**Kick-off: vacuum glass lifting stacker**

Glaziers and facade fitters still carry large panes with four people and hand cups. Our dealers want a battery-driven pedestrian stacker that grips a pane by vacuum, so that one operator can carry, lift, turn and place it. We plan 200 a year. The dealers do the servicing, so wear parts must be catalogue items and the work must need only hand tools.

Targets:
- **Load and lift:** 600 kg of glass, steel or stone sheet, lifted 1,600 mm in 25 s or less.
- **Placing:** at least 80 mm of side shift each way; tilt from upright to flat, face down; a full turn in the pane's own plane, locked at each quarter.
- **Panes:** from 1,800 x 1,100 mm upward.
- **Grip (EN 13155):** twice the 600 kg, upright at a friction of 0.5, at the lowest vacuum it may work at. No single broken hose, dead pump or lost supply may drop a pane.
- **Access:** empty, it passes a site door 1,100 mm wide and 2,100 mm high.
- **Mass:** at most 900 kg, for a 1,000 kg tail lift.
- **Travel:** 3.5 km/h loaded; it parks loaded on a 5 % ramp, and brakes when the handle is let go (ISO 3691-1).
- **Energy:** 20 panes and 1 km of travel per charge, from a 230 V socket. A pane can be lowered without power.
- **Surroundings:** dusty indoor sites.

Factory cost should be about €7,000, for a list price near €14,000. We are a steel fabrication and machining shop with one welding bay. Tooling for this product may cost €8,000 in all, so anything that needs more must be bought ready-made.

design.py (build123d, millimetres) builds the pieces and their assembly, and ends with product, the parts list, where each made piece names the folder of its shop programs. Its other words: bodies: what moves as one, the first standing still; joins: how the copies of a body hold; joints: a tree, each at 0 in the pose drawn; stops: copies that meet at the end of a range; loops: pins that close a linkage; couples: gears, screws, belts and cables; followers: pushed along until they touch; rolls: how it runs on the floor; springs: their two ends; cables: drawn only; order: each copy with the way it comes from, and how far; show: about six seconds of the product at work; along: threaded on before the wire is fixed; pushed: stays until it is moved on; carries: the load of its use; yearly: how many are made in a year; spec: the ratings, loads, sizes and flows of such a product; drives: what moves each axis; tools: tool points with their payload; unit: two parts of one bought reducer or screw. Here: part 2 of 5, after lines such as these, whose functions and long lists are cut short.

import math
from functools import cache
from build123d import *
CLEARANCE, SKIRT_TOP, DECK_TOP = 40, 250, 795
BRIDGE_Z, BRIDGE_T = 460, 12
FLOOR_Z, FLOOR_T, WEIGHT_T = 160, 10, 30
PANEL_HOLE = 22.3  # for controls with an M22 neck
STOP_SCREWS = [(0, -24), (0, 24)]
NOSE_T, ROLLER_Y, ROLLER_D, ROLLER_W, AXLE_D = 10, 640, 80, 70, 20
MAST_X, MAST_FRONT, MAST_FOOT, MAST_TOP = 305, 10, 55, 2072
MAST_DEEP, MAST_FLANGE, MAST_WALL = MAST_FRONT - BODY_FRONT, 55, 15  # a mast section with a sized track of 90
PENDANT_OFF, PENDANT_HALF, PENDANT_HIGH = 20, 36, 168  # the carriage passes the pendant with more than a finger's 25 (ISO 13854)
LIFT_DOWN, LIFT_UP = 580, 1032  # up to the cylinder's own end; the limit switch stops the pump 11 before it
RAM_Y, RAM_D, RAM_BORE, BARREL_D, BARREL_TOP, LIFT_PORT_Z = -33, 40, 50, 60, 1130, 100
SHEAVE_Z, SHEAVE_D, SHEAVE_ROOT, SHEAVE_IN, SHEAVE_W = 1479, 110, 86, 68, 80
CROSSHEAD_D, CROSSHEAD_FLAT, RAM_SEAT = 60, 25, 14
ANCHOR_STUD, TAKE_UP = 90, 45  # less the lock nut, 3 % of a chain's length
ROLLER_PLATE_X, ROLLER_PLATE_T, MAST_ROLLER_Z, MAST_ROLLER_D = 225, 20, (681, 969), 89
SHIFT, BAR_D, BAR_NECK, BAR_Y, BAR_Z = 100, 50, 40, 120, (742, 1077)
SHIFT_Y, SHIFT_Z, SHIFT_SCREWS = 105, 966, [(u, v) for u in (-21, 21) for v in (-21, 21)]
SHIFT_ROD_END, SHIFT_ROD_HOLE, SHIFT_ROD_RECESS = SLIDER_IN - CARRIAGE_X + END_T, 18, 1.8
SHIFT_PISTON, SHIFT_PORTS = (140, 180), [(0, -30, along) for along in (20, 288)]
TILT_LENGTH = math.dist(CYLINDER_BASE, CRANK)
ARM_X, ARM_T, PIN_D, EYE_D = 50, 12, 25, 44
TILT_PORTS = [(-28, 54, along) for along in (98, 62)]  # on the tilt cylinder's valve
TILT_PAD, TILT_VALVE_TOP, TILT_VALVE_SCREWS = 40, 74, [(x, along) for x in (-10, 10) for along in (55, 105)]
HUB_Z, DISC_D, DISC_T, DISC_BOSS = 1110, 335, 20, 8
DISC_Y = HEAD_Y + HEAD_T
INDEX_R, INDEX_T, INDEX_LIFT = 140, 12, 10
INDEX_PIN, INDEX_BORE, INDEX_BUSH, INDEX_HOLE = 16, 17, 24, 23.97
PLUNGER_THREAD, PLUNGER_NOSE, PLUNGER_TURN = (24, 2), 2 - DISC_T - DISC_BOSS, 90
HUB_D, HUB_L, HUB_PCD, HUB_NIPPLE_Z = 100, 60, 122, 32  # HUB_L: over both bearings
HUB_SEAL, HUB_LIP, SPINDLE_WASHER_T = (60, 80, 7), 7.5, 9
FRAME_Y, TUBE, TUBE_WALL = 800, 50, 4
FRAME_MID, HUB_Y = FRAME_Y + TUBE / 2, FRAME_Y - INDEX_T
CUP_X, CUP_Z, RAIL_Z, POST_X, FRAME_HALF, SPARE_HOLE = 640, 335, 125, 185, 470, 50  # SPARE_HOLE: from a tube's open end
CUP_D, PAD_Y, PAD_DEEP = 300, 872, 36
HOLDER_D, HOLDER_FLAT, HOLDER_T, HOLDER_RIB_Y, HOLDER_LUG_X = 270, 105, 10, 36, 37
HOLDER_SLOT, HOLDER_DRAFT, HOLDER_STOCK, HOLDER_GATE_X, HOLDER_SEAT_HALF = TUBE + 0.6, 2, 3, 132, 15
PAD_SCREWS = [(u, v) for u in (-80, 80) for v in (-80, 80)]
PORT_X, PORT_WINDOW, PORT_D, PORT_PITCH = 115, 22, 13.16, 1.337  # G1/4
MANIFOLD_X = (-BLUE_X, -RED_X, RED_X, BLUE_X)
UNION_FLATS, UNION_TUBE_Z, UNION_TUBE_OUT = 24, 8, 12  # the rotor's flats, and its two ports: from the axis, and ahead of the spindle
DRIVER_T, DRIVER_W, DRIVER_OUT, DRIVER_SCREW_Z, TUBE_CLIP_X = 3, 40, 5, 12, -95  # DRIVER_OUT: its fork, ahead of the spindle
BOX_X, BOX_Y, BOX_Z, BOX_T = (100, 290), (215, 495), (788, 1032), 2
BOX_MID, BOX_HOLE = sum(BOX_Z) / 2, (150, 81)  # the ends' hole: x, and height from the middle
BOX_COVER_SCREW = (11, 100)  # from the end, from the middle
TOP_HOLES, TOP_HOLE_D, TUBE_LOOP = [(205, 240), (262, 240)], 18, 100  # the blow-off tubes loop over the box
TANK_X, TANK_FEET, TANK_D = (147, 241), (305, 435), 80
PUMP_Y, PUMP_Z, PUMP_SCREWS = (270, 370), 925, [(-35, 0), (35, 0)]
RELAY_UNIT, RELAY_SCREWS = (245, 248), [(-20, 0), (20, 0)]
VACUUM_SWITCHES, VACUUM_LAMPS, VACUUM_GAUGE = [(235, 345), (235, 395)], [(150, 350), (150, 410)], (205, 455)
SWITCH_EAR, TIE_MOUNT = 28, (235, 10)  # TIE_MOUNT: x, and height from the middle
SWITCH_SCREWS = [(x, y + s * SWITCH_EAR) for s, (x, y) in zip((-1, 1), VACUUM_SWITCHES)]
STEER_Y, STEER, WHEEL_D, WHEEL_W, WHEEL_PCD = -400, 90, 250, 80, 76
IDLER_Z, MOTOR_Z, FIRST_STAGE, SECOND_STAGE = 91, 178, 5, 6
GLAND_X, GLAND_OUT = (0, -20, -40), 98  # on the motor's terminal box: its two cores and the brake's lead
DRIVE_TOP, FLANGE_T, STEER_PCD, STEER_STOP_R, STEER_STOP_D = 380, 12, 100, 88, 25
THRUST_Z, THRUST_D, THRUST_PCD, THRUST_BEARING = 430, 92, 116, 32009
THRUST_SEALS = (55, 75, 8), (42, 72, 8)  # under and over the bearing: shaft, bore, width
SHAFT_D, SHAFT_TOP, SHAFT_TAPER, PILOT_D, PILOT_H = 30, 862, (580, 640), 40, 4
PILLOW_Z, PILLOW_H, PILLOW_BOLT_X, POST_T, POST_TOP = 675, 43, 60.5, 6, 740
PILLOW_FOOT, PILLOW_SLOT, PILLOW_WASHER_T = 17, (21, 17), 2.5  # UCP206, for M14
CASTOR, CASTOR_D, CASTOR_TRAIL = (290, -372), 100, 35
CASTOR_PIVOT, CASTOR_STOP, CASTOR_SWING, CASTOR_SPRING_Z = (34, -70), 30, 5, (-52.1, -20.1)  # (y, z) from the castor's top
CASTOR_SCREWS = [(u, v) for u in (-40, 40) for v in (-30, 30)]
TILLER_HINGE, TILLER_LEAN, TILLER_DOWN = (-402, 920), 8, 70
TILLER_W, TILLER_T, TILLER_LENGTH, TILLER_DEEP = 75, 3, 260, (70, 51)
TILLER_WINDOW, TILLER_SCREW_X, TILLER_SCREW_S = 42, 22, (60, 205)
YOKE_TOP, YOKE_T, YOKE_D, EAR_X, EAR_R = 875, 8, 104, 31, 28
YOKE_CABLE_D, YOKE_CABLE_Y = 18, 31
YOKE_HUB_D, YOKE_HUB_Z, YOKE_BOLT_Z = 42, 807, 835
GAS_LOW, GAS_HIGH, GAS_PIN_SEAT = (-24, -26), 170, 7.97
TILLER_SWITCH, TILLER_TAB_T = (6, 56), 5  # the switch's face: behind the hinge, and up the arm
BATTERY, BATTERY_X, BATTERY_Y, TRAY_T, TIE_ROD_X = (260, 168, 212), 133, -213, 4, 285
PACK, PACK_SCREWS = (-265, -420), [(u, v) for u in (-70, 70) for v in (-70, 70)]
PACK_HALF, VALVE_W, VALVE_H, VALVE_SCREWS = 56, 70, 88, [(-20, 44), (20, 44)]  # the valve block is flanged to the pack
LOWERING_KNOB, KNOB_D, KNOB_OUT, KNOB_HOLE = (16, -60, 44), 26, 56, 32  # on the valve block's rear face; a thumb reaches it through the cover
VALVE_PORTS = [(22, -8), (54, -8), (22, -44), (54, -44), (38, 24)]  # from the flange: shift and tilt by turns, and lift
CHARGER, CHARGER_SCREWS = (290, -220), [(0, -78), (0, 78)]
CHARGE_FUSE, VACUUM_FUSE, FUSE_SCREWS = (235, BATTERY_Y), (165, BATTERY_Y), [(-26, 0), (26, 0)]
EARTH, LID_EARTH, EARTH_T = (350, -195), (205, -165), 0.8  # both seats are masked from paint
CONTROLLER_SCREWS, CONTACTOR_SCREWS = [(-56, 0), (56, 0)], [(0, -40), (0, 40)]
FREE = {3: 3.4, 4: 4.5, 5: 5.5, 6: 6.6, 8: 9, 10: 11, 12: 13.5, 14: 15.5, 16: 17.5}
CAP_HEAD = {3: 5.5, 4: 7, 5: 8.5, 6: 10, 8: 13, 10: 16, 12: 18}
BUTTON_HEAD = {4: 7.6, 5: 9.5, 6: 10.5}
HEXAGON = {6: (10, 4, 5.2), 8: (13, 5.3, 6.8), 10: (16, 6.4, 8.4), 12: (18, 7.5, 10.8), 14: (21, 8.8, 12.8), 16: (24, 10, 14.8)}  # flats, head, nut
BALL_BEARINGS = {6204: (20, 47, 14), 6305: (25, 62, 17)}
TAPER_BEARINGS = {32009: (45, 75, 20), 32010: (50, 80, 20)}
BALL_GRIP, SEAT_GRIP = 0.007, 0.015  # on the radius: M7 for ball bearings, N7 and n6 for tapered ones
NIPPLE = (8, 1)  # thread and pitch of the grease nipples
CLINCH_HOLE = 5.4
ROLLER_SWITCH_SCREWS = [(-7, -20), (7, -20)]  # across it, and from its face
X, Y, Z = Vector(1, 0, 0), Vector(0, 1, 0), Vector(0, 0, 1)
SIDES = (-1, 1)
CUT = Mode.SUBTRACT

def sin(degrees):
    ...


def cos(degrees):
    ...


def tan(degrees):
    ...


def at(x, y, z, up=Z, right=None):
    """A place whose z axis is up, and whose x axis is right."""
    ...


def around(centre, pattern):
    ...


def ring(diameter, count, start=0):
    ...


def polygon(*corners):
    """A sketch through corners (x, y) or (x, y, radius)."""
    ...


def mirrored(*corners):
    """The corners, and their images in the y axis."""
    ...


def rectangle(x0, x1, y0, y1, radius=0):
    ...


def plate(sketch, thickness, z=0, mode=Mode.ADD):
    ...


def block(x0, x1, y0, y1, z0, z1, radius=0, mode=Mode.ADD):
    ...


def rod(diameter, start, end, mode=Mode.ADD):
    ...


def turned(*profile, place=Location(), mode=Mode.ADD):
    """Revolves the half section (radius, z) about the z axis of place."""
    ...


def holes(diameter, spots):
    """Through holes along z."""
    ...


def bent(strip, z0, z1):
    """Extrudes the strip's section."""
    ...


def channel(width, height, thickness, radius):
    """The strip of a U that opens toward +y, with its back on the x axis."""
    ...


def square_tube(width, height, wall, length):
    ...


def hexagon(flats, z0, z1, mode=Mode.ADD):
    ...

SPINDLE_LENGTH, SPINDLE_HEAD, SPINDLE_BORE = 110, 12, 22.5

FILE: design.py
def make_hub():
    """Each seat runs on past its bearing, for a shaft seal."""
    r, flange, (_, outside, width) = HUB_D / 2, HUB_PCD / 2 + 11, TAPER_BEARINGS[32010]
    seat, rear, front = outside / 2 - SEAT_GRIP, -HUB_LIP, HUB_L + HUB_LIP
    with BuildPart() as part:
        turned((seat + 1, rear), (r - 1, rear), (r, rear + 1), (r, INDEX_T), (flange, INDEX_T), (flange, INDEX_T + 12), (r, INDEX_T + 12), (r, front - 1), (r - 1, front), (seat + 1, front),
               (seat, front - 1), (seat, HUB_L - width), (seat - 4, HUB_L - width), (seat - 4, width), (seat, width), (seat, rear + 1))
        with Locations(*((u, v, INDEX_T + 6) for u, v in ring(HUB_PCD, 6))):
            Cylinder(FREE[10] / 2, 12, mode=CUT)
        rod(NIPPLE[0], (0, 0, HUB_NIPPLE_Z), (0, -r, HUB_NIPPLE_Z), CUT)
    return part.part


def make_index_disc():
    with BuildPart() as part:
        rod(DISC_D, (0, 0, 0), (0, 0, INDEX_T))
        holes(HUB_D + 0.4, [(0, 0)])
        holes(10, ring(HUB_PCD, 6))
        holes(INDEX_HOLE, ring(2 * INDEX_R, 4))
    return part.part


def frame_tube(length, cross_holes=(), vent=False):
    with BuildPart() as part:
        square_tube(TUBE, TUBE, TUBE_WALL, length)
        for z in cross_holes:
            rod(13, (-TUBE, 0, z), (TUBE, 0, z), CUT)
        if vent:
            rod(5, (0, 0, length / 2), (0, TUBE, length / 2), CUT)
    return part.part


def make_upper_rail():
    return frame_tube(2 * CUP_X - TUBE, vent=True)


def make_lower_rail():
    with BuildPart() as part:
        add(make_upper_rail())
        for x in MANIFOLD_X:
            rod(4, (0, 0, CUP_X - TUBE / 2 + x), (0, TUBE, CUP_X - TUBE / 2 + x), CUT)
    return part.part


def make_frame_upright():
    return frame_tube(2 * FRAME_HALF, [FRAME_HALF + s * z for s in SIDES for z in (CUP_Z, FRAME_HALF - SPARE_HOLE)])


def make_frame_stub():
    root = RAIL_Z + TUBE / 2
    return frame_tube(FRAME_HALF - root, [CUP_Z - root, FRAME_HALF - SPARE_HOLE - root])


def make_frame_post():
    """The left one's threads take the union's driver; they also vent the tube while it is welded."""
    middle = RAIL_Z - TUBE / 2
    with BuildPart() as part:
        add(frame_tube(2 * middle))
        for side in SIDES:
            rod(5, (0, 0, middle + side * DRIVER_SCREW_Z), (0, TUBE, middle + side * DRIVER_SCREW_Z), CUT)
    return part.part


DRIVER_RISE = DISC_Y + SPINDLE_LENGTH + DRIVER_OUT - FRAME_Y - TUBE
DRIVER_STRIP = (-POST_X - 15, 0), 0, DRIVER_T, [40, (90, DRIVER_T), DRIVER_RISE - 3 * DRIVER_T, (-90, DRIVER_T), POST_X - 22]


def make_union_driver():
    """Its fork turns the union's rotor with the frame, and leaves it free to float; the tubes carry no torque."""
    half = UNION_FLATS / 2 + 0.2
    with BuildPart() as part:
        bent(DRIVER_STRIP, -DRIVER_W / 2, DRIVER_W / 2)
        extrude(Plane.XZ * polygon((-18, -half, 4), (10, -half), (12, -half - 2), (12, half + 2), (10, half), (-18, half, 4)), -DRIVER_RISE - DRIVER_T, mode=CUT)
        for side in SIDES:
            rod(FREE[5], (-POST_X, 0, side * DRIVER_SCREW_Z), (-POST_X, DRIVER_T, side * DRIVER_SCREW_Z), CUT)
        rod(4, (TUBE_CLIP_X, DRIVER_RISE, 0), (TUBE_CLIP_X, DRIVER_RISE + DRIVER_T, 0), CUT)
    return part.part


HOLDER_BOLT_Z, HOLDER_SEAT_Z, HOLDER_TOP = PAD_Y - FRAME_MID, PAD_Y - FRAME_Y - TUBE, PAD_Y - FRAME_Y


def holder_casting():
    """The cup holder as cast, with stock on the pad's face and in the saddle."""
    lean, stock, lug = tan(HOLDER_DRAFT), HOLDER_STOCK, HOLDER_LUG_X + 3
    rise, inner = HOLDER_TOP - HOLDER_T, HOLDER_SLOT / 2 - stock
    with BuildPart(mode=Mode.PRIVATE) as casting:
        with BuildSketch(Plane.XY.offset(-stock)):
            Circle(HOLDER_D / 2)
            Rectangle(2 * HOLDER_D, 2 * HOLDER_FLAT, mode=Mode.INTERSECT)
        extrude(amount=HOLDER_T + stock, taper=HOLDER_DRAFT)
        for side in SIDES:  # a lug on each side of the tube, and two ribs from each lug
            sections = [(HOLDER_T, inner - rise * lean, lug + rise * lean, HOLDER_FLAT - 10), (HOLDER_TOP, inner, lug, 46)]
            loft([Pos(0, 0, z) * rectangle(side * a, side * b, -half, half) for z, a, b, half in sections], ruled=True)
            for y in (-HOLDER_RIB_Y, HOLDER_RIB_Y):
                sections = [(HOLDER_T, 105, 5.5), (52, lug - 2, 4)]
                loft([Pos(0, 0, z) * rectangle(side * (lug - 8), side * x, y - half, y + half) for z, x, half in sections], ruled=True)
        for y in (-HOLDER_RIB_Y, HOLDER_RIB_Y):  # the tube's seats
            sections = [(HOLDER_T, 5.5), (HOLDER_SEAT_Z + stock, 5)]
            loft([Pos(0, 0, z) * rectangle(8 - lug, lug - 8, y - half, y + half) for z, half in sections], ruled=True)
        base = casting.faces().filter_by(Plane.XY).filter_by_position(Axis.Z, HOLDER_T - 0.1, HOLDER_T + 0.1).sort_by(SortBy.AREA)
        fillet([*base[0].edges(), *base[-1].inner_wires()[0].edges()], 3)
    return casting.part


def make_cup_holder():
    with BuildPart() as part:
        add(holder_casting())
        split(bisect_by=Plane.XY)
        block(-HOLDER_SLOT / 2, HOLDER_SLOT / 2, -HOLDER_FLAT, HOLDER_FLAT, HOLDER_SEAT_Z, HOLDER_TOP, mode=CUT)
        split(bisect_by=Plane.YZ.offset(HOLDER_GATE_X), keep=Keep.BOTTOM)  # the gate is milled off
        holes(FREE[8], PAD_SCREWS)
        holes(PORT_WINDOW, [(PORT_X, 0)])
        holes(8, [(-PORT_X, 0)])
        rod(12.2, (-TUBE, 0, HOLDER_BOLT_Z), (TUBE, 0, HOLDER_BOLT_Z), CUT)
        for side in SIDES:  # seats for the bolt's head and nut
            block(side * HOLDER_LUG_X, side * (HOLDER_LUG_X + 34), -HOLDER_SEAT_HALF - 10, HOLDER_SEAT_HALF + 10, HOLDER_BOLT_Z - HOLDER_SEAT_HALF, HOLDER_TOP, 10, CUT)
    return part.part


# ---------------------------------------------------------------- vacuum box

BOX_DEEP, BOX_HIGH = BOX_X[1] - BOX_X[0], BOX_Z[1] - BOX_Z[0]
BOX_STRIP = channel(BOX_HIGH, BOX_DEEP, BOX_T, 2)
BOX_END_STRIP = (BOX_T, 0), 0, BOX_T, [BOX_DEEP - BOX_T - 4, (90, 2), 18]


def make_vacuum_box():
    """Its x is the machine's z, its y the machine's x."""
    half = BOX_HIGH / 2
    with BuildPart() as part:
        bent(BOX_STRIP, *BOX_Y)
        for size, side, spots in ((PANEL_HOLE, 1, [*VACUUM_SWITCHES, *VACUUM_LAMPS, VACUUM_GAUGE]), (FREE[6], -1, [(x, y) for x in TANK_X for y in TANK_FEET]),
                                  (FREE[4], -1, around(RELAY_UNIT, RELAY_SCREWS)), (CLINCH_HOLE, 1, SWITCH_SCREWS), (TOP_HOLE_D, 1, TOP_HOLES)):
            for x, y in spots:
                rod(size, (0, x - BOX_X[0], y), (side * half, x - BOX_X[0], y), CUT)
        for y, z in (spot for y in PUMP_Y for spot in around((y, PUMP_Z - BOX_MID), PUMP_SCREWS)):
            rod(FREE[4], (z, 0, y), (z, BOX_T, y), CUT)
    return part.part


def make_box_end():
    half = BOX_HIGH / 2 - BOX_T
    with BuildPart() as part:
        bent(BOX_END_STRIP, -half, half)
        chamfer(part.edges().filter_by(Axis.Y).group_by(Axis.X)[0], 2)
        for size, (x, height) in ((28, BOX_HOLE), (FREE[4], TIE_MOUNT)):
            rod(size, (x - BOX_X[0], 0, -height), (x - BOX_X[0], BOX_T, -height), CUT)
        for side in SIDES:
            rod(CLINCH_HOLE, (BOX_DEEP - BOX_T, BOX_COVER_SCREW[0] + 2, side * BOX_COVER_SCREW[1]), (BOX_DEEP, BOX_COVER_SCREW[0] + 2, side * BOX_COVER_SCREW[1]), CUT)
    return part.part


BOX_COVER_SCREWS = [(y, BOX_MID + s * BOX_COVER_SCREW[1]) for y in (BOX_Y[0] + BOX_COVER_SCREW[0] + 2, BOX_Y[1] - BOX_COVER_SCREW[0] - 2) for s in SIDES]


def make_box_cover():
    with BuildPart() as part:
        block(*BOX_Y, *BOX_Z, 0, BOX_T, 3)
        holes(FREE[4], BOX_COVER_SCREWS)
    return part.part


# ---------------------------------------------------------------- steering and tiller

TILLER_FRONT = EAR_R + TILLER_T  # from the hinge to the arm's front face
TILLER_TAPER = math.degrees(math.atan2(TILLER_DEEP[0] - TILLER_DEEP[1], TILLER_LENGTH - TILLER_WINDOW))
TILLER_STRIP = channel(TILLER_W, TILLER_DEEP[0], TILLER_T, 3)
HEAD_SCREW_S = TILLER_LENGTH - 20
TILLER_SWITCH_SCREWS = [(TILLER_FRONT + TILLER_SWITCH[0] + u, TILLER_SWITCH[1] - v) for u, v in ROLLER_SWITCH_SCREWS]


def make_steering_shaft():
    """The brake bends it with 620 N m over the lower bearing, 85 MPa; it tapers as that falls toward the pillow block. Its pilot centres the gear case."""
    r, pilot, seat = SHAFT_D / 2 - 0.02, PILOT_D / 2 - 0.02, TAPER_BEARINGS[THRUST_BEARING][0] / 2 + SEAT_GRIP
    (lower, upper), (thick, thin) = (seal[0] / 2 for seal in THRUST_SEALS), (z - DRIVE_TOP for z in SHAFT_TAPER)
    shoulder, top = THRUST_Z - DRIVE_TOP, SHAFT_TOP - DRIVE_TOP
    with BuildPart() as part:
        turned((0, -PILOT_H), (pilot - 1, -PILOT_H), (pilot, 1 - PILOT_H), (pilot, FLANGE_T), (lower, FLANGE_T), (lower, shoulder - 2), (lower - 1, shoulder), (seat, shoulder), (seat, shoulder + 21),
               (upper, shoulder + 27), (upper, thick), (r, thin), (r, top - 1.5), (r - 1.5, top), (0, top))
        rod(8.2, (-SHAFT_D, 0, YOKE_BOLT_Z - DRIVE_TOP), (SHAFT_D, 0, YOKE_BOLT_Z - DRIVE_TOP), CUT)
    return part.part


def make_steering_flange():
    with BuildPart() as part:
        rod(STEER_PCD + 30, (0, 0, 0), (0, 0, FLANGE_T))
        block(-STEER_STOP_D / 2, STEER_STOP_D / 2, 0, STEER_STOP_R + 10, 0, FLANGE_T, 4)  # the finger that meets the stops
        holes(PILOT_D + 0.4, [(0, 0)])
        holes(FREE[10], ring(STEER_PCD, 4, 45))
    return part.part


def make_thrust_housing():
    """The bearing is packed with grease between two shaft seals. It comes on the drive's shaft, and is screwed to the bridge from above."""
    (_, outside, width), (_, upper, seal) = TAPER_BEARINGS[THRUST_BEARING], THRUST_SEALS[1]
    r, seat, flange, top, low = THRUST_D / 2, outside / 2 - SEAT_GRIP, THRUST_PCD / 2 + 11, BRIDGE_Z - THRUST_Z, -seal - 2
    with BuildPart() as part:
        turned((seat + 1, low), (r - 1, low), (r, low + 1), (r, top - 12), (flange, top - 12), (flange, top), (r, top), (r, top + seal), (r - 1, top + seal + 1), (upper / 2 + 1, top + seal + 1),
               (upper / 2, top + seal), (upper / 2, top), (seat - 4, top), (seat - 4, width), (seat, width), (seat, low + 1))
        with Locations(*((u, v, top - 6) for u, v in ring(THRUST_PCD, 4))):
            Cylinder(10 / 2, 12, mode=CUT)
    return part.part


def make_yoke_hub():
    r, bore, high = YOKE_HUB_D / 2, SHAFT_D / 2 + 0.08, YOKE_TOP - YOKE_T - YOKE_HUB_Z
    with BuildPart() as part:
        turned((bore + 1, 0), (r - 1, 0), (r, 1), (r, high), (bore, high), (bore, 1))
        rod(8.2, (-r, 0, YOKE_BOLT_Z - YOKE_HUB_Z), (r, 0, YOKE_BOLT_Z - YOKE_HUB_Z), CUT)
    return part.part


def make_yoke_plate():
    with BuildPart() as part:
        rod(YOKE_D, (0, 0, 0), (0, 0, YOKE_T))
        holes(YOKE_CABLE_D, [(0, YOKE_CABLE_Y)])  # for the tiller's cable
    return part.part


def make_yoke_ear():
    """Drawn about the hinge. The tiller's front wall stops on its front edge when up, and on its top edge when down;
    from 13 to 57 degrees its lobe presses the tiller switch's roller, and only then the truck travels."""
    base = YOKE_TOP - TILLER_HINGE[1]

    def on_edge(angle, along):
        return EAR_R * cos(angle) - along * sin(angle), EAR_R * sin(angle) + along * cos(angle)

    foot = on_edge(TILLER_LEAN, (base - EAR_R * sin(TILLER_LEAN)) / cos(TILLER_LEAN))
    knee = on_edge(TILLER_LEAN, EAR_R * tan(TILLER_DOWN / 2))
    with BuildPart() as part:
        plate(polygon(foot, (*knee, EAR_R + 3), (*on_edge(TILLER_LEAN + TILLER_DOWN, 30), 4), (-33, 26, 20), (-37, 15, 8), (-33, -2, 10), (-35, -15, 10), (-32, base)), YOKE_T)
        holes(16.03, [(0, 0)])
        holes(GAS_PIN_SEAT, [GAS_LOW])
    return part.part


def make_tiller_arm():
    """z runs up the arm from the hinge, y from its front face to the rear."""
    flank = polygon((0, -24), (0, TILLER_LENGTH), (TILLER_DEEP[1], TILLER_LENGTH), (TILLER_DEEP[0], TILLER_WINDOW), (TILLER_FRONT + 20, -24, 12))
    half = TILLER_W / 2
    with BuildPart() as part:
        bent(TILLER_STRIP, -24, TILLER_LENGTH)
        extrude(Plane.YZ * flank, half, both=True, mode=Mode.INTERSECT)
        for size, along in ((16.03, 0), (GAS_PIN_SEAT, GAS_HIGH), (FREE[6], HEAD_SCREW_S)):
            rod(size, (-half, TILLER_FRONT, along), (half, TILLER_FRONT, along), CUT)
        for y, along in TILLER_SWITCH_SCREWS:
            rod(FREE[4], (-half, y, along), (0, y, along), CUT)
    return part.part


def make_tiller_doubler():
    """Backs the arm's front wall where it meets the ears."""
    with BuildPart() as part:
        block(4 - TILLER_W / 2, TILLER_W / 2 - 4, -24, 36, 0, 8, 4)
    return part.part


def make_tiller_tab():
    with BuildPart() as part:
        plate(polygon((TILLER_W / 2 - TILLER_T - TILLER_SCREW_X, -10), (TILLER_W / 2 - TILLER_T - TILLER_SCREW_X, 10), (-7, 10, 3), (-7, -10, 3)), TILLER_TAB_T)
        holes(5, [(0, 0)])
    return part.part


def make_tiller_cover():
    with BuildPart() as part:
        block(-TILLER_W / 2, TILLER_W / 2, 0, TILLER_LENGTH - TILLER_WINDOW, 0, 2, 2)
        holes(FREE[5], [(s * TILLER_SCREW_X, along - TILLER_WINDOW) for s in SIDES for along in TILLER_SCREW_S])
    return part.part


TILLER_PIN_GROOVE = (-TILLER_W - 1.9, -TILLER_W - 0.4)


def make_tiller_pin():
    r, (a, b) = 7.99, TILLER_PIN_GROOVE
    with BuildPart() as part:
        turned((0, 3), (9.5, 3), (10, 2.5), (10, 0), (r, 0), (r, b), (6, b), (6, a), (r, a), (r, a - 2.5), (r - 0.5, a - 3), (0, a - 3))
    return part.part


# ---------------------------------------------------------------- standard parts


def shank(size, length):
    return (0, -length), (0.4 * size, -length), (size / 2, 0.1 * size - length), (size / 2, 0)


@cache
def make_cap_screw(size, length):
    r = CAP_HEAD[size] / 2
    with BuildPart() as part:
        turned(*shank(size, length), (r, 0), (r, 0.9 * size), (r - 0.1 * size, size), (0, size))
        hexagon(0.8 * size, 0.45 * size, size, CUT)
    return part.part


@cache
def make_button_screw(size, length):
    r, high = BUTTON_HEAD[size] / 2, 0.55 * size
    with BuildPart() as part:
        turned(*shank(size, length), (r, 0), (r, 0.15 * high), (0.85 * r, 0.55 * high), (0.42 * r, high), (0, high))
        hexagon(0.6 * size, 0.2 * size, size, CUT)
    return part.part


@cache
def make_bolt(size, length):
    flats, high, _ = HEXAGON[size]
    with BuildPart() as part:
        turned(*shank(size, length), (0, 0))
        hexagon(flats, 0, high)
    return part.part


def make_countersunk_screw(size, length):
    r = 1.12 * size
    with BuildPart() as part:
        turned(*shank(size, length)[:3], (size / 2, size / 2 - r), (r, 0), (0, 0))
        hexagon(2 * size / 3, -0.36 * size, 0, CUT)
    return part.part


def make_shoulder_screw():
    """ISO 7379, 16 x 25."""
    with BuildPart() as part:
        turned(*shank(12, 43)[:3], (6, -25), (8, -25), (8, 0), (12, 0), (12, 10), (11, 11), (0, 11))
        hexagon(8, 5, 11, CUT)
    return part.part


def make_grease_nipple():
    """DIN 71412 A."""
    with BuildPart() as part:
        turned(*shank(NIPPLE[0], 5.5), (2.4, 0), (2.4, 6), (3.25, 7.5), (2, 10), (0, 10))
        hexagon(9, 0, 3.5)
    return part.part


@cache
def make_set_screw(size, length):
    with BuildPart() as part:
        turned(*shank(size, length), (0, 0))
        hexagon(size / 2, -0.6 * size, 0, CUT)
    return part.part


@cache
def make_nut(size, locking=False):
    flats, _, high = HEXAGON[size]
    with BuildPart() as part:
        hexagon(flats, 0, high)
        if locking:
            rod(0.9 * flats, (0, 0, high), (0, 0, high + 0.3 * size))
        holes(size, [(0, 0)])
    return part.part


@cache
def make_thin_nut(size, flats, high):
    with BuildPart() as part:
        hexagon(flats, 0, high)
        holes(size, [(0, 0)])
    return part.part


@cache
def make_washer(bore, outside, thickness):
    with BuildPart() as part:
        turned((bore / 2, 0), (outside / 2, 0), (outside / 2, thickness), (bore / 2, thickness))
    return part.part


@cache
def make_pin(diameter, length):
    with BuildPart() as part:
        rod(diameter, (0, 0, 0), (0, 0, length))
        chamfer(part.edges().filter_by(GeomType.CIRCLE), 0.6)
    return part.part


def make_clinch_nut():
    with BuildPart() as part:
        turned((2, -0.9), (2.7, -0.9), (2.7, 0), (3.95, 0), (3.95, 2), (2, 2))
    return part.part


def make_earth_lug():
    with BuildPart() as part:
        rod(11, (0, 0, 0), (0, 0, EARTH_T))
        block(0, 12, -3, 3, 0, EARTH_T)
        rod(5, (9, 0, 2.6), (18, 0, 2.6))
        holes(6.4, [(0, 0)])
    return part.part


def make_tie_rod():
    with BuildPart() as part:
        turned(*shank(8, 250), (0, 0))
    return part.part


def make_e_clip():
    with BuildPart() as part:
        turned((6, 0), (11.5, 0), (11.5, 1.3), (6, 1.3))
        block(0, 12, -5.2, 5.2, 0, 1.3, mode=CUT)
    return part.part


def ball_ring(number, outer):
    bore, outside, width = BALL_BEARINGS[number]
    return make_washer(bore + 8.8, outside, width) if outer else make_washer(bore, bore + 8.6, width)


@cache
def make_taper_ring(number, outer):
    """The cone's large end is on z = 0."""
    bore, outside, width = TAPER_BEARINGS[number]
    large, small = outside / 2 - 2.5, outside / 2 - 6
    with BuildPart() as part:
        if outer:
            turned((large + 0.05, 0), (outside / 2, 0), (outside / 2, width), (small + 0.05, width))
        else:
            turned((bore / 2, 0), (large, 0), (small, width), (bore / 2, width))
    return part.part


# ---------------------------------------------------------------- bought units: wheels and drive


def make_load_roller():
    r, half, (_, outside, width) = ROLLER_D / 2, ROLLER_W / 2, BALL_BEARINGS[6204]
    side = [(20, half - width), (outside / 2 - BALL_GRIP, half - width), (outside / 2 - BALL_GRIP, half), (r, half, 4)]
    with BuildPart() as part:
        turned(*side, *((c[0], -c[1], *c[2:]) for c in reversed(side)))
    return part.part


def make_castor_plate():
    with BuildPart() as part:
        block(-51, 51, -42, 42, -5, 0, 8)
        rod(60, (0, 0, -5), (0, 0, -10))
        turned((0, -10), (10, -10), (10, -20.2), (15, -20.2), (15, -24), (0, -24))  # king pin
        holes(FREE[8], CASTOR_SCREWS)
    return part.part


CASTOR_AXLE, CASTOR_STOP_PIN = (-CASTOR_TRAIL, CASTOR_D / 2 - FLOOR_Z), (CASTOR_PIVOT[0] - CASTOR_STOP, CASTOR_PIVOT[1])


def make_castor_fork():
    """The swivel housing, with the swing arm's pivot and its stop pins."""
    with BuildPart() as part:
        rod(62, (0, 0, -10.1), (0, 0, CASTOR_SPRING_Z[1]))
        block(-29, 29, -20, 20, CASTOR_SPRING_Z[1], -14)
        holes(20.2, [(0, 0)])
        for side in SIDES:
            extrude(Plane.YZ.offset(side * 27) * polygon((-18, -20), (18, -20), (46, -62, 8), (46, -82, 8), (-8, -82, 8)), 2, both=True)
            rod(8, (side * 21.5, *CASTOR_STOP_PIN), (side * 25, *CASTOR_STOP_PIN))
        rod(10, (-29, *CASTOR_PIVOT), (29, *CASTOR_PIVOT))
    return part.part


def make_castor_arm():
    """Lets the wheel rise and fall by 6 before it meets the stop pins."""
    seat, (y, z) = CASTOR_SPRING_Z[0], CASTOR_AXLE
    with BuildPart() as part:
        for side in SIDES:
            extrude(Plane.YZ.offset(side * 22.9) * polygon((44, seat, 8), (-24, seat), (y - 18, z - 12, 10), (y + 8, z - 12, 10), (44, -82, 8)), 1.9, both=True)
        block(-22, 22, -22, 22, seat - 4, seat)
        rod(30, (0, 0, seat), (0, 0, seat + 4))
        rod(12, (-24, y, z), (24, y, z))
        for size, hole in ((10.1, CASTOR_PIVOT), (8 + 4 * CASTOR_STOP * sin(CASTOR_SWING / 2), CASTOR_STOP_PIN)):
            rod(size, (-25, *hole), (25, *hole), CUT)
    return part.part


def make_castor_spring():
    """Wire 3.5, 50 free, 10 N/mm: it puts only 90 N on the castor's wheel, and leaves the rest to the drive wheel. Its ends are ground."""
    (low, high), wire, r = CASTOR_SPRING_Z, 3.5, 17.75
    with BuildPart() as part:
        with BuildLine():
            path = Helix((high - low) / 4.5, high - low, r, (0, 0, low))
        with BuildSketch(Plane(path @ 0, z_dir=path % 0)):
            Circle(wire / 2)
        sweep(is_frenet=True)
        block(-25, 25, -25, 25, low, high, mode=Mode.INTERSECT)
    return part.part


def make_castor_wheel():
    with BuildPart() as part:
        turned((6.05, -20.8), (15, -20.8), (15, -18), (CASTOR_D / 2, -18, 6), (CASTOR_D / 2, 18, 6), (15, 18), (15, 20.8), (6.05, 20.8))
    return part.part


def gear_outline(inset):
    with BuildSketch(mode=Mode.PRIVATE) as sketch:
        for height, radius in ((0, 87), (IDLER_Z, 82), (MOTOR_Z, 56)):
            with Locations((0, height)):
                Circle(radius - inset)
        add(polygon(*mirrored((86 - inset, 0), (81 - inset, IDLER_Z), (53 - inset, MOTOR_Z + 15))))
    return sketch.sketch


def make_gear_case():
    """z along the wheel's axle, y up."""
    top = DRIVE_TOP - WHEEL_D / 2
    with BuildPart() as part:
        plate(gear_outline(0), 60, 48)
        plate(gear_outline(6), 46, 55, CUT)
        block(-45, 45, MOTOR_Z + 50, top, 48, 80)
        rod(STEER_PCD + 30, (0, top - 22, 0), (0, top, 0))
        for height, boss in ((0, 76), (IDLER_Z, 44), (MOTOR_Z, 40)):
            rod(boss, (0, height, 108), (0, height, 116))
        for height, bore, start in ((0, 35.1, 40), (IDLER_Z, 17.1, 50), (MOTOR_Z, 17.1, 40)):
            rod(bore, (0, height, start), (0, height, 111.1), CUT)
        for u, v in ring(STEER_PCD, 4, 45):
            rod(10, (u, top - 22, v), (u, top, v), CUT)
        rod(PILOT_D + 0.04, (0, top - PILOT_H - 1, 0), (0, top, 0), CUT)
    return part.part


def make_output_shaft():
    gear = IDLER_Z * SECOND_STAGE / (SECOND_STAGE + 1)
    with BuildPart() as part:
        turned((0, 14), (20, 14), (20, 26), (50, 26), (50, 44), (17.5, 44), (17.5, 55.1), (24, 55.1), (24, 57), (gear - 0.2, 57), (gear - 0.2, 79), (17.5, 79), (17.5, 111), (0, 111))
        for u, v in ring(WHEEL_PCD, 5):
            rod(10, (u, v, 26), (u, v, 44), CUT)
    return part.part


def make_idler_shaft():
    pinion, gear = IDLER_Z / (SECOND_STAGE + 1), (MOTOR_Z - IDLER_Z) * FIRST_STAGE / (FIRST_STAGE + 1)
    with BuildPart() as part:
        turned((0, 50.1), (8.5, 50.1), (8.5, 56), (pinion - 0.2, 56), (pinion - 0.2, 82), (gear - 0.2, 82), (gear - 0.2, 98), (8.5, 98), (8.5, 111), (0, 111))
    return part.part


def make_drive_rotor():
    pinion = (MOTOR_Z - IDLER_Z) / (FIRST_STAGE + 1)
    with BuildPart() as part:
        turned((0, -122), (8.5, -122), (8.5, -83.9), (14, -83.9), (14, -62), (31, -62), (31, 28), (8.5, 28), (8.5, 81), (pinion - 0.2, 81), (pinion - 0.2, 99), (8.5, 99), (8.5, 111), (0, 111))
    return part.part


def make_drive_motor():
    """Its terminal box looks forward, with a gland for each lead."""
    with BuildPart() as part:
        turned((8.55, -95), (50, -95), (50, 48), (8.55, 48), (8.55, 38), (42, 38), (42, 28), (31.6, 28), (31.6, -62), (42, -62), (42, -84), (8.55, -84))
        block(42, GLAND_OUT - 20, -24, 24, GLAND_X[-1] - 14, GLAND_X[0] + 14, 4)
        for z in GLAND_X:
            rod(16, (GLAND_OUT - 20, 0, z), (GLAND_OUT, 0, z))
    return part.part

def make_drive_brake():
    with BuildPart() as part:
        turned((9, -95), (46, -95), (46, -128, 3), (0, -128), (0, -123), (9, -123))
    return part.part


def make_drive_wheel():
    r, half = WHEEL_D / 2, WHEEL_W / 2
    with BuildPart() as part:
        turned((20.05, 14), (92, 14), (92, -half), (r, -half, 8), (r, half, 8), (92, half), (92, 26), (20.05, 26))
        holes(FREE[10], ring(WHEEL_PCD, 5))
    return part.part


def make_pillow_block():
    """UCP206: z along the shaft, its foot toward +y."""
    with BuildPart() as part:
        block(-82, 82, PILLOW_H - PILLOW_FOOT, PILLOW_H, -24, 24)
        block(-40, 40, 0, PILLOW_H - PILLOW_FOOT, -16, 16)
        rod(82, (0, 0, -16), (0, 0, 16))
        holes(44.1, [(0, 0)])
        with BuildSketch(Plane.XZ):
            with Locations(*((side * PILLOW_BOLT_X, 0) for side in SIDES)):
                SlotOverall(*PILLOW_SLOT)
        extrude(amount=-PILLOW_H, mode=CUT)
    return part.part


def make_pillow_ring():
    with BuildPart() as part:
        turned((15, -19), (25, -19), (25, -16.1), (22, -16.1), (22, 16.1), (25, 16.1), (25, 24), (15, 24))
        rod(6, (0, 0, 20), (0, -25, 20), CUT)
    return part.part


# ---------------------------------------------------------------- bought units: tiller

GAS_TOP = (-GAS_HIGH * sin(TILLER_LEAN), GAS_HIGH * cos(TILLER_LEAN))
GAS_LENGTH = math.dist(GAS_LOW, GAS_TOP)
GRIP_HUB, GRIP_TIP = (0, 122, 403), (214, 88, 334)  # in the tiller arm's frame


def make_boot():
    """Its bore is 2.5 % under the yoke plate, and is stretched over it."""
    high, r = YOKE_TOP - DECK_TOP - 1, YOKE_D / 2
    ribs = [(r + 8 - 0.5 * k + (2.5 if k % 2 else -2.5), high * k / 11) for k in range(11)]
    with BuildPart() as part:
        turned(*ribs, (r + 3, high + 2), (r - 3, high + 2), (r - 3, high), (0.975 * r, high), (0.975 * r, 0))
    return part.part


def make_gas_barrel():
    """From its eye in the tiller arm, down along z."""
    with BuildPart() as part:
        turned((0, 5), (9, 5), (9, 110), (4.05, 110), (4.05, 104), (7.5, 104), (7.5, 14), (0, 14))
        rod(14, (-TILLER_W / 2 + TILLER_T + 0.3, 0, 0), (TILLER_W / 2 - TILLER_T - 0.3, 0, 0))
        rod(8.1, (-40, 0, 0), (40, 0, 0), CUT)
    return part.part


def make_gas_rod():
    with BuildPart() as part:
        turned((0, 90), (7.45, 90), (7.45, 100), (4, 100), (4, GAS_LENGTH - 5), (0, GAS_LENGTH - 5))
        rod(14, (YOKE_T - EAR_X + 0.3, 0, GAS_LENGTH), (EAR_X - YOKE_T - 0.3, 0, GAS_LENGTH))
        rod(8.1, (-40, 0, GAS_LENGTH), (40, 0, GAS_LENGTH), CUT)
    return part.part


def throttle_places():
    return [at(s * 47, GRIP_HUB[1] + 16, GRIP_HUB[2], X * s) for s in SIDES]


def make_tiller_head():
    """A moulded butterfly head, in the tiller arm's frame."""
    half, top = TILLER_W / 2, TILLER_LENGTH
    hub, tip = Vector(GRIP_HUB), Vector(GRIP_TIP)
    # y and z of the middle, tilt, half width, thickness
    neck = [(27, top, 0, half + 1, 58), (28, top + 12, 6, half + 6, 57), (33, top + 27, 16, 72, 54), (48, top + 41, 32, 140, 44), (66, top + 54, 44, 205, 34), (82, top + 66, 46, 228, 26)]
    with BuildPart() as part:
        loft([Pos(0, y, z) * Rot(-tilt, 0, 0) * rectangle(-w, w, -t / 2, t / 2, 0.2 * t if z == top else 0.45 * t) for y, z, tilt, w, t in neck[1:]])
        loft([Pos(0, y, z) * Rot(-tilt, 0, 0) * rectangle(-w, w, -t / 2, t / 2, 0.12 * t if z == top else 0.45 * t) for y, z, tilt, w, t in neck[:2]])
        loft([Pos(0, y, z) * Rot(-45, 0, 0) * rectangle(-w, w, -t / 2, t / 2, 14) for y, z, w, t in ((52, top + 50, 75, 38), (82, top + 90, 54, 62), (hub.Y, hub.Z, 46, 100))])
        rod(104, hub - X * 47, hub + X * 47)
        for side in SIDES:
            end = Vector(side * tip.X, tip.Y, tip.Z)
            root = hub + Vector(side * 72, -44, 2)
            rod(34, end, root)
            rod(34, root, hub + Vector(side * 30, -30, 0))
            add([Solid.make_sphere(21, Plane(end)), Solid.make_sphere(18, Plane(root))])
        block(-half + TILLER_T + 0.2, half - TILLER_T - 0.2, 7, 45, top - 34, top + 1, 3)  # tang
        add([Pos(hub) * make_belly_button(), *(place * make_throttle() for place in throttle_places())], mode=CUT)
        for side in SIDES:
            rod(6, (side * half, TILLER_FRONT, HEAD_SCREW_S), (side * 18, TILLER_FRONT, HEAD_SCREW_S), CUT)
    return part.part


def make_belly_button():
    with BuildPart() as part:
        with BuildSketch(Plane.YZ):
            Circle(62)
            Circle(52, mode=CUT)
            add(polygon((0, 0), (-60, 80), (90, 90), (90, -90), (25, -90)), mode=Mode.INTERSECT)
        extrude(amount=46, both=True)
    return part.part


def make_throttle():
    with BuildPart() as part:
        turned((0, 0), (40, 0), (40, 20, 5), (31, 24), (26, 18), (0, 18))
    return part.part


# ---------------------------------------------------------------- bought units: hydraulics

HOSE_END, ELBOW, BURST_VALVE_L = 58, (44, 56), 44  # how far the fittings reach from a port
CONE_Z, CONE_R, COLLAR_Z, HOSE_BORE = 18, 5.2, 21, 5  # ISO 8434-6, G1/4: a 60 degree cone, which a swivel nut draws home
CONE = (HOSE_BORE / 2, CONE_Z - (CONE_R - HOSE_BORE / 2) / tan(30)), (CONE_R, CONE_Z)
VALVE_FOOT = (-20, 20)  # the valve block's (y, z) on the pack
VALVE_BOLTS = around(VALVE_FOOT, VALVE_SCREWS)


def make_lift_barrel():
    r, high = BARREL_D / 2, BARREL_TOP - MAST_FOOT
    with BuildPart() as part:
        turned((0, 0), (r, 0), (r, high - 2), (r - 2, high), (RAM_D / 2 + 0.05, high), (RAM_D / 2 + 0.05, high - 50), (RAM_BORE / 2, high - 50), (RAM_BORE / 2, 62), (0, 62))
        rod(12, (0, 0, 0), (0, 0, 26), CUT)
        rod(16, (0, -r, LIFT_PORT_Z - MAST_FOOT), (0, -8, LIFT_PORT_Z - MAST_FOOT), CUT)
        rod(10, (0, -12, LIFT_PORT_Z - MAST_FOOT), (0, -12, 63), CUT)
    return part.part


def make_lift_ram():
    """From the rod's top, down."""
    r, piston = RAM_D / 2, BARREL_TOP - 50 - LIFT_UP / 2 - SHEAVE_Z + RAM_SEAT
    with BuildPart() as part:
        turned((0, 0), (r - 1, 0), (r, -1), (r, piston), (RAM_BORE / 2 - 0.05, piston), (RAM_BORE / 2 - 0.05, piston - 153), (0, piston - 153))
        rod(12, (0, 0, 0), (0, 0, -30), CUT)
    return part.part


def make_burst_valve():
    with BuildPart() as part:
        turned((0, -12), (8, -12), (8, 0), (9, 0), (9, 8), (0, 8))
        hexagon(24, 8, BURST_VALVE_L)
        rod(PORT_D, (0, 0, BURST_VALVE_L), (0, 0, BURST_VALVE_L - 12), CUT)
    return part.part


def make_chain_anchor():
    """Clevis for a leaf chain on an M16 stud."""
    with BuildPart() as part:
        turned(*shank(16, ANCHOR_STUD), (0, 0))
        extrude(Plane.YZ * polygon((-11, 0), (11, 0), (11, 46, 9), (-11, 46, 9)), 13, both=True)
        block(-8, 8, -12, 12, 20, 47, mode=CUT)
        rod(6, (-15, 0, 35), (15, 0, 35))
    return part.part


def make_mast_roller_stub():
    """From the roller plate's outer face; its tip is the side roller, set to the channel's web."""
    tip = MAST_X - MAST_WALL - ROLLER_PLATE_X - ROLLER_PLATE_T - 0.2
    with BuildPart() as part:
        turned((0, -19), (12, -19), (12.48, -18), (12.48, 0), (30, 0), (30, 8), (22.5, 8), (22.5, 38.2), (27, 38.2), (27, 42), (18, 42), (18, tip), (0, tip))
        rod(12, (0, 0, -19), (0, 0, 12), CUT)
    return part.part


def make_mast_roller():
    with BuildPart() as part:
        turned((22.55, 8.1), (MAST_ROLLER_D / 2, 8.1, 3), (MAST_ROLLER_D / 2, 42, 3), (27.5, 42), (27.5, 38.1), (22.55, 38.1))
    return part.part


def make_shift_barrel():
    """From its flange, along z; the ports look toward -y. Its own ends stop the shift, so a stall doesn't load the carriage."""
    low, high = SHIFT_PISTON[0] - SHIFT, SHIFT_PISTON[1] + SHIFT
    with BuildPart() as part:
        rod(50, (0, 0, 0), (0, 0, 300))
        block(-30, 30, -30, 30, 0, 40, 5)
        block(-14, 14, -30, 0, 274, 300, 3)
        rod(40, (0, 0, low), (0, 0, high), CUT)
        rod(22.1, (0, 0, 0), (0, 0, low), CUT)
        for u, v in SHIFT_SCREWS:
            rod(8, (u, v, 0), (u, v, 22), CUT)
        for x, y, z in SHIFT_PORTS:
            rod(PORT_D, (x, y, z), (x, y + 12, z), CUT)
    return part.part


def make_shift_rod():
    """A shoulder screw holds its collar to the end plate with 0.2 of end play and 1 all round, so that the slider doesn't bend it."""
    end, seat, (low, high) = SHIFT_ROD_END, SHIFT_ROD_END + SHIFT_ROD_RECESS, SHIFT_PISTON
    with BuildPart() as part:
        turned((0, seat), (8.2, seat), (8.2, end), (16, end), (16, end + 8), (11, end + 8), (11, low), (19.95, low), (19.95, high), (0, high))
        rod(12, (0, 0, end), (0, 0, end + 28), CUT)
    return part.part


def cylinder_eye(z):
    """With a thread for a grease nipple; its bronze bush is drawn as one with it."""
    half = ARM_X - ARM_T - 0.5
    rod(EYE_D, (-half, 0, z), (half, 0, z))
    rod(PIN_D, (-half, 0, z), (half, 0, z), CUT)
    rod(NIPPLE[0], (0, 0, z), (0, EYE_D / 2, z), CUT)


def make_tilt_barrel():
    """From its eye, along z; the load-holding valve's pad and its pipe lie on +y."""
    with BuildPart() as part:
        turned((0, 16), (16, 16), (16, 24), (36.5, 24), (36.5, 325), (14.05, 325), (14.05, 300), (31.5, 300), (31.5, 38), (0, 38))
        cylinder_eye(0)
        block(-16, 16, 32, TILT_PAD, 48, 112)
        block(-11, 11, 33, 58, 272, 298, 3)
        rod(10, (0, 48, 115), (0, 48, 272))
        for x, z in TILT_VALVE_SCREWS:
            rod(5, (x, TILT_PAD, z), (x, TILT_PAD - 8, z), CUT)
    return part.part


def make_tilt_valve():
    """In the tilt barrel's frame; pad and pipe meet it in O-rings."""
    with BuildPart() as part:
        block(-28, 28, TILT_PAD, TILT_VALVE_TOP, 45, 115, 3)
        for x, y, z in TILT_PORTS:
            rod(PORT_D, (x, y, z), (x + 12, y, z), CUT)
        with Locations(*(at(x, TILT_VALVE_TOP, z, Y) for x, z in TILT_VALVE_SCREWS)):
            CounterBoreHole(FREE[5] / 2, 5, 6)
    return part.part


def make_hose_adaptor():
    """Goes into the port first, with a socket; G1/4 at both ends."""
    with BuildPart() as part:
        hexagon(19, 0, 7)
        holes(PORT_D, [(0, 0)])
        turned((HOSE_BORE / 2, -8), (PORT_D / 2, -8), (PORT_D / 2, CONE_Z), *reversed(CONE))
    return part.part


def make_swivel_nut():
    """Captive behind its hose end's collar: the hose is aimed, and then only the nut is turned."""
    with BuildPart() as part:
        hexagon(19, 10, COLLAR_Z + 5)
        holes(8.2, [(0, 0)])
        rod(PORT_D, (0, 0, 10), (0, 0, COLLAR_Z), CUT)
    return part.part


def make_hose_end():
    """Crimped and straight, drawn from its adaptor's port."""
    with BuildPart() as part:
        turned(*CONE, (CONE_R, COLLAR_Z), (4, COLLAR_Z), (4, 28), (8, 28), (8, HOSE_END), (HOSE_BORE / 2, HOSE_END))
    return part.part


def make_hose_elbow():
    """Crimped, and swept through 90 degrees toward +x; drawn from its adaptor's port."""
    out, along = ELBOW
    with BuildPart() as part:
        turned(*CONE, (CONE_R, COLLAR_Z), (HOSE_BORE / 2, COLLAR_Z))
        with BuildLine(Plane.XZ):
            FilletPolyline((0, COLLAR_Z), (0, out), (20, out), radius=16)
        with BuildSketch(Plane.XY.offset(COLLAR_Z)):
            Circle(4)
            Circle(HOSE_BORE / 2, mode=CUT)
        sweep()
        turned((HOSE_BORE / 2, 20), (8, 20), (8, along), (HOSE_BORE / 2, along), place=at(0, 0, out, X))
    return part.part


def make_tilt_rod():
    with BuildPart() as part:
        turned((0, 39), (31.45, 39), (31.45, 81), (14, 81), (14, TILT_LENGTH - 14), (0, TILT_LENGTH - 14))
        cylinder_eye(TILT_LENGTH)
    return part.part


def make_power_pack():
    """Motor above the centre block, tank below the flange."""
    with BuildPart() as part:
        block(-83, 83, -83, 83, 0, 10, 8)
        block(-PACK_HALF, PACK_HALF, -PACK_HALF, PACK_HALF, 10, 84, 5)
        turned((0, 84), (55, 84), (55, 268, 12), (0, 268))
        turned((0, 0), (70, 0), (70, -270, 15), (0, -270), (0, -266), (66, -266, 11), (66, -2), (0, -2))
        holes(FREE[8], PACK_SCREWS)
        for y in (-20, 20):
            rod(10, (0, y, 268), (0, y, 280))
        for y, z in VALVE_BOLTS:
            rod(8, (PACK_HALF, y, z), (PACK_HALF - 24, y, z), CUT)
    return part.part


def make_valve_block():
    """Lift, shift and tilt valves on one manifold, along x from its flange; pressure and return cross the flange in O-rings."""
    with BuildPart() as part:
        block(0, 6, -30, 60, 0, 62)
        block(6, VALVE_W, -60, 60, 0, VALVE_H, 3)
        for y in (-40, 0, 40):
            for z in (22, 66):
                rod(36, (VALVE_W, y, z), (VALVE_W + 40, y, z))
        turned((0, 0), (5, 0), (5, KNOB_OUT - 10), (KNOB_D / 2, KNOB_OUT - 10), (KNOB_D / 2, KNOB_OUT, 2), (0, KNOB_OUT), place=at(*LOWERING_KNOB, -Y))  # while it is pressed, the load sinks without power
        for y, z in VALVE_SCREWS:
            rod(FREE[8], (0, y, z), (VALVE_W, y, z), CUT)
        for x, y in VALVE_PORTS:
            rod(PORT_D, (x, y, VALVE_H), (x, y, VALVE_H - 12), CUT)
    return part.part


# ---------------------------------------------------------------- bought units: vacuum


def make_pad():
    """Rubber on an aluminium disc: a smooth lip round concentric ribs and ten radial bars."""
    r, floor = CUP_D / 2, -23
    ribs = [corner for k in range(13, -1, -1) for corner in ((26 + 7.5 * k, floor), (26 + 7.5 * k, floor - 3), (22 + 7.5 * k, floor - 3), (22 + 7.5 * k, floor))]
    with BuildPart() as part:
        turned((0, 0), (r - 6, 0, 5), (r - 5, -18), (r, 2 - PAD_DEEP), (r - 1, -PAD_DEEP), (r - 19, floor - 5), (r - 20, floor), *ribs, (18, floor), (18, floor - 3.5), (0, floor - 3.5))
        with PolarLocations(70, 10, 18):
            with Locations((0, 0, floor - 1.5)):
                Box(112, 11, 4)
        holes(7, [(PORT_X, 0)])
        rod(PORT_D, (PORT_X, 0, 0), (PORT_X, 0, -11), CUT)
        for u, v in PAD_SCREWS:
            rod(8, (u, v, 0), (u, v, -18), CUT)
    return part.part


def make_cup_valve():
    """Push-in elbow with a shut-off, and a holding valve that keeps its cup's vacuum until it is blown open. It reaches through the holder and seals on the pad itself, G1/4."""
    with BuildPart() as part:
        rod(PORT_D, (0, 0, -8), (0, 0, 0))
        hexagon(17, 0, 18)
        turned((0, 18), (10, 18), (10, 32, 2), (7.5, 32), (7.5, 50), (0, 50))
        rod(13, (0, 0, 40), (26, 0, 40))
        block(-2, 2, -11, 11, 50, 57, 1)
    return part.part


def make_manifold():
    with BuildPart() as part:
        block(-20, 20, -14, 14, 0, 22, 4)
        holes(FREE[4], [(0, 0)])
    return part.part


def make_tank():
    """Lies along y on two feet."""
    r, mid, half = TANK_D / 2, TANK_D / 2 + 4, (TANK_FEET[1] - TANK_FEET[0]) / 2
    with BuildPart() as part:
        turned((0, -95), (r, -95, 14), (r, 95, 14), (0, 95), place=at(0, 0, mid, Y))
        turned((0, -93), (r - 2, -93, 12), (r - 2, 93, 12), (0, 93), place=at(0, 0, mid, Y), mode=CUT)
        for y in (-half, half):
            rod(20, (0, y, 0), (0, y, 16))
            rod(6, (0, y, 0), (0, y, 13), CUT)
        rod(22, (0, 70, mid + r - 4), (0, 70, mid + r + 6))
        rod(PORT_D, (0, 70, mid), (0, 70, mid + r + 6), CUT)
    return part.part


def make_vacuum_valve():
    with BuildPart() as part:
        rod(PORT_D, (0, 0, -8), (0, 0, 0))
        block(-18, 18, -14, 14, 0, 42, 3)
    return part.part


def make_vacuum_pump():
    with BuildPart() as part:
        block(-47, 47, -22, 22, 0, 14, 4)
        rod(48, (-47, 0, 34), (12, 0, 34))
        block(10, 47, -28, 28, 10, 66, 6)
        for u, v in PUMP_SCREWS:
            rod(4, (u, v, 0), (u, v, 9), CUT)
    return part.part


def make_vacuum_relays():
    with BuildPart() as part:
        block(-35, 35, -22, 22, 0, 40, 3)
        for u, v in RELAY_SCREWS:
            rod(4, (u, v, 0), (u, v, 9), CUT)
    return part.part


def make_grommet(bore, hole):
    r, lip = hole / 2, hole / 2 + 3
    with BuildPart() as part:
        turned((bore / 2, -2), (lip, -2), (lip, 0), (r, 0), (r, BOX_T), (lip, BOX_T), (lip, BOX_T + 2), (bore / 2, BOX_T + 2))
    return part.part


def make_union_body():
    """Passes both vacuum circuits through the spindle."""
    end = SPINDLE_LENGTH
    with BuildPart() as part:
        turned((0, -SPINDLE_HEAD - 14), (11, -SPINDLE_HEAD - 14), (11, end), (0, end))
        hexagon(32, end, end + 4)
        rod(14.1, (0, 0, end - 40), (0, 0, end + 4), CUT)
    return part.part


def make_union_rotor():
    """Two flats take the driver's fork."""
    end, half = SPINDLE_LENGTH, UNION_FLATS / 2
    with BuildPart() as part:
        turned((0, end - 39.9), (7, end - 39.9), (7, end + 4.1), (16, end + 4.1), (16, end + 20, 2), (0, end + 20))
        for side in SIDES:
            block(-16, 16, side * half, side * 17, end + 4, end + DRIVER_OUT + DRIVER_T + 0.6, mode=CUT)
    return part.part


def make_tube_clip():
    """Holds both tubes, on the union's driver and on the arm's web."""
    with BuildPart() as part:
        block(-6, 6, -15, 15, 0, 9, 2)
        holes(FREE[4], [(0, 0)])
        for y, z in ((s * UNION_TUBE_Z, UNION_TUBE_OUT - DRIVER_OUT - DRIVER_T) for s in SIDES):
            rod(6.2, (-6, y, z), (6, y, z), CUT)
    return part.part


def make_plunger_body():
    with BuildPart() as part:
        rod(PLUNGER_THREAD[0], (0, 0, PLUNGER_NOSE), (0, 0, 30))
        hexagon(27, 0, 10)
        holes(8.1, [(0, 0)])
        rod(INDEX_PIN + 0.1, (0, 0, PLUNGER_NOSE), (0, 0, -4), CUT)
    return part.part


def make_plunger_pin():
    """A quarter turn of its lever draws it out on a cam, and a notch keeps it there; cam and spring lie inside."""
    r, tip, shoulder = INDEX_PIN / 2, PLUNGER_NOSE - INDEX_LIFT, -4 - INDEX_LIFT
    with BuildPart() as part:
        turned((0, tip), (r - 1, tip), (r, tip + 2), (r, shoulder), (4, shoulder), (4, 30), (12, 30), (12, 46, 3), (0, 46))
        turned((0, 0), (5, 0), (5, 40), (9, 48), (9, 75, 6), (0, 75), place=at(0, 0, 39, Y))
    return part.part


# ---------------------------------------------------------------- bought units: electrics and guards


def neck(length=24):
    rod(22, (0, 0, -length), (0, 0, 0))


def make_lever():
    with BuildPart() as part:
        neck()
        turned((0, 0), (19, 0), (19, 8), (13, 14), (14, 20), (8, 28), (3.5, 36), (3.5, 64), (0, 64))
        with Locations((0, 0, 72)):
            Sphere(13)
    return part.part


def make_key_switch():
    with BuildPart() as part:
        neck()
        turned((0, 0), (14, 0), (13, 4), (0, 4))
        block(-10, 10, -1.5, 1.5, 4, 16)
    return part.part


def make_panel_light(diameter, high):
    with BuildPart() as part:
        neck()
        turned((0, 0), (diameter / 2, 0), (diameter / 2, high, min(3, high / 2)), (0, high))
    return part.part


def make_pendant_plug():
    with BuildPart() as part:
        neck()
        turned((0, 0), (19, 0), (19, 6), (15, 6), (15, 12), (18, 12), (18, 28), (14, 30), (14, 46), (8, 52), (8, 62), (0, 62))
    return part.part


def make_vacuum_switch():
    with BuildPart() as part:
        neck()
        block(-19, 19, -19, 19, 0, 8, 2)
        block(-13, 13, -12, 12, 7, 8, mode=CUT)
        block(-5, 5, 15, SWITCH_EAR + 5, 0, 2, 3)
        holes(FREE[4], [(0, SWITCH_EAR)])
    return part.part


def make_stop_switch():
    """Battery disconnect, under the deck's underside at z = 0."""
    with BuildPart() as part:
        block(-32, 32, -40, 40, -60, 0, 4)
        rod(10, (0, 0, 0), (0, 0, 28))
        for u, v in STOP_SCREWS:
            rod(5, (u, v, 0), (u, v, -12), CUT)
    return part.part


def make_stop_knob():
    with BuildPart() as part:
        turned((5, 0), (14, 0), (15, 28), (28, 34), (28, 46, 5), (0, 50), (0, 20), (5, 20))
    return part.part


def make_pendant():
    """Its face looks toward -x: a display above eight buttons between two guards.
    The hand that holds it presses the enable button on its far side; to release the glass, the other presses the unlock button on top."""
    with BuildPart() as part:
        extrude(Plane.YZ * polygon(*mirrored((18, 0), (PENDANT_HALF, 26, 20), (PENDANT_HALF, PENDANT_HIGH, 10))), 20.5, both=True)
        fillet([edge for face in part.faces().filter_by(Axis.X) for edge in face.edges()], 6)
        block(-22, -13, -26, 26, 28, 112, mode=CUT)
        block(-22, -20, -24, 24, 120, 160, mode=CUT)
        for y in (-13, 13):
            for z in range(39, 112, 21):
                rod(15, (-13, y, z), (-17, y, z))
        rod(15, (0, PENDANT_HALF, 95), (0, PENDANT_HALF + 2, 95))
        rod(15, (0, 0, PENDANT_HIGH), (0, 0, PENDANT_HIGH + 2))
        turned((0, 0), (10, 0), (10, -20), (6, -45), (0, -45))
    return part.part


def make_pendant_display():
    with BuildPart() as part:
        block(-21, -20, -24, 24, 120, 160)
    return part.part


def make_pendant_stop():
    """Latching mushroom on the pendant's far side."""
    with BuildPart() as part:
        turned((0, 0), (10, 0), (10, 7), (15, 9), (15, 15, 3), (0, 16), place=at(0, PENDANT_HALF, 140, Y))
    return part.part


def make_battery():
    length, width, high = BATTERY
    with BuildPart() as part:
        block(-length / 2, length / 2, -width / 2, width / 2, 0, high, 8)
        for side in SIDES:
            rod(17, (side * 90, -55, high), (side * 90, -55, high + 16))
    return part.part


def eared(size, high, ears, screw):
    """A case on a foot plate with two screw holes."""
    reach = [max(size[k] / 2, abs(ears[0][k]) + 7) for k in (0, 1)]
    with BuildPart() as part:
        block(-reach[0], reach[0], -reach[1], reach[1], 0, 4, 4)
        block(-size[0] / 2, size[0] / 2, -size[1] / 2, size[1] / 2, 4, high, 4)
        holes(FREE[screw], ears)
    return part.part


def make_charger():
    return eared((100, 140), 62, CHARGER_SCREWS, 5)


def make_controller():
    return eared((98, 72), 38, CONTROLLER_SCREWS, 4)


def make_contactor():
    return eared((48, 64), 56, CONTACTOR_SCREWS, 4)


def make_fuse_holder():
    return eared((28, 66), 28, CONTACTOR_SCREWS, 4)


def make_charge_fuse():
    return eared((38, 18), 22, FUSE_SCREWS, 4)


def make_battery_pad():
    """Squeezed from 8 to 6; it takes up the scatter of the batteries' cases."""
    half = BATTERY_X - BATTERY[0] / 2
    with BuildPart() as part:
        block(-half, half, -70, 70, 0, BATTERY[2])
    return part.part


@cache
def make_bushing(hole, length):
    r = hole / 2
    with BuildPart() as part:
        turned((r - 3, 2), (r + 3, 2), (r + 3, 0), (r, 0), (r, 1 - length), (r - 1, -length), (r - 3, -length))
    return part.part
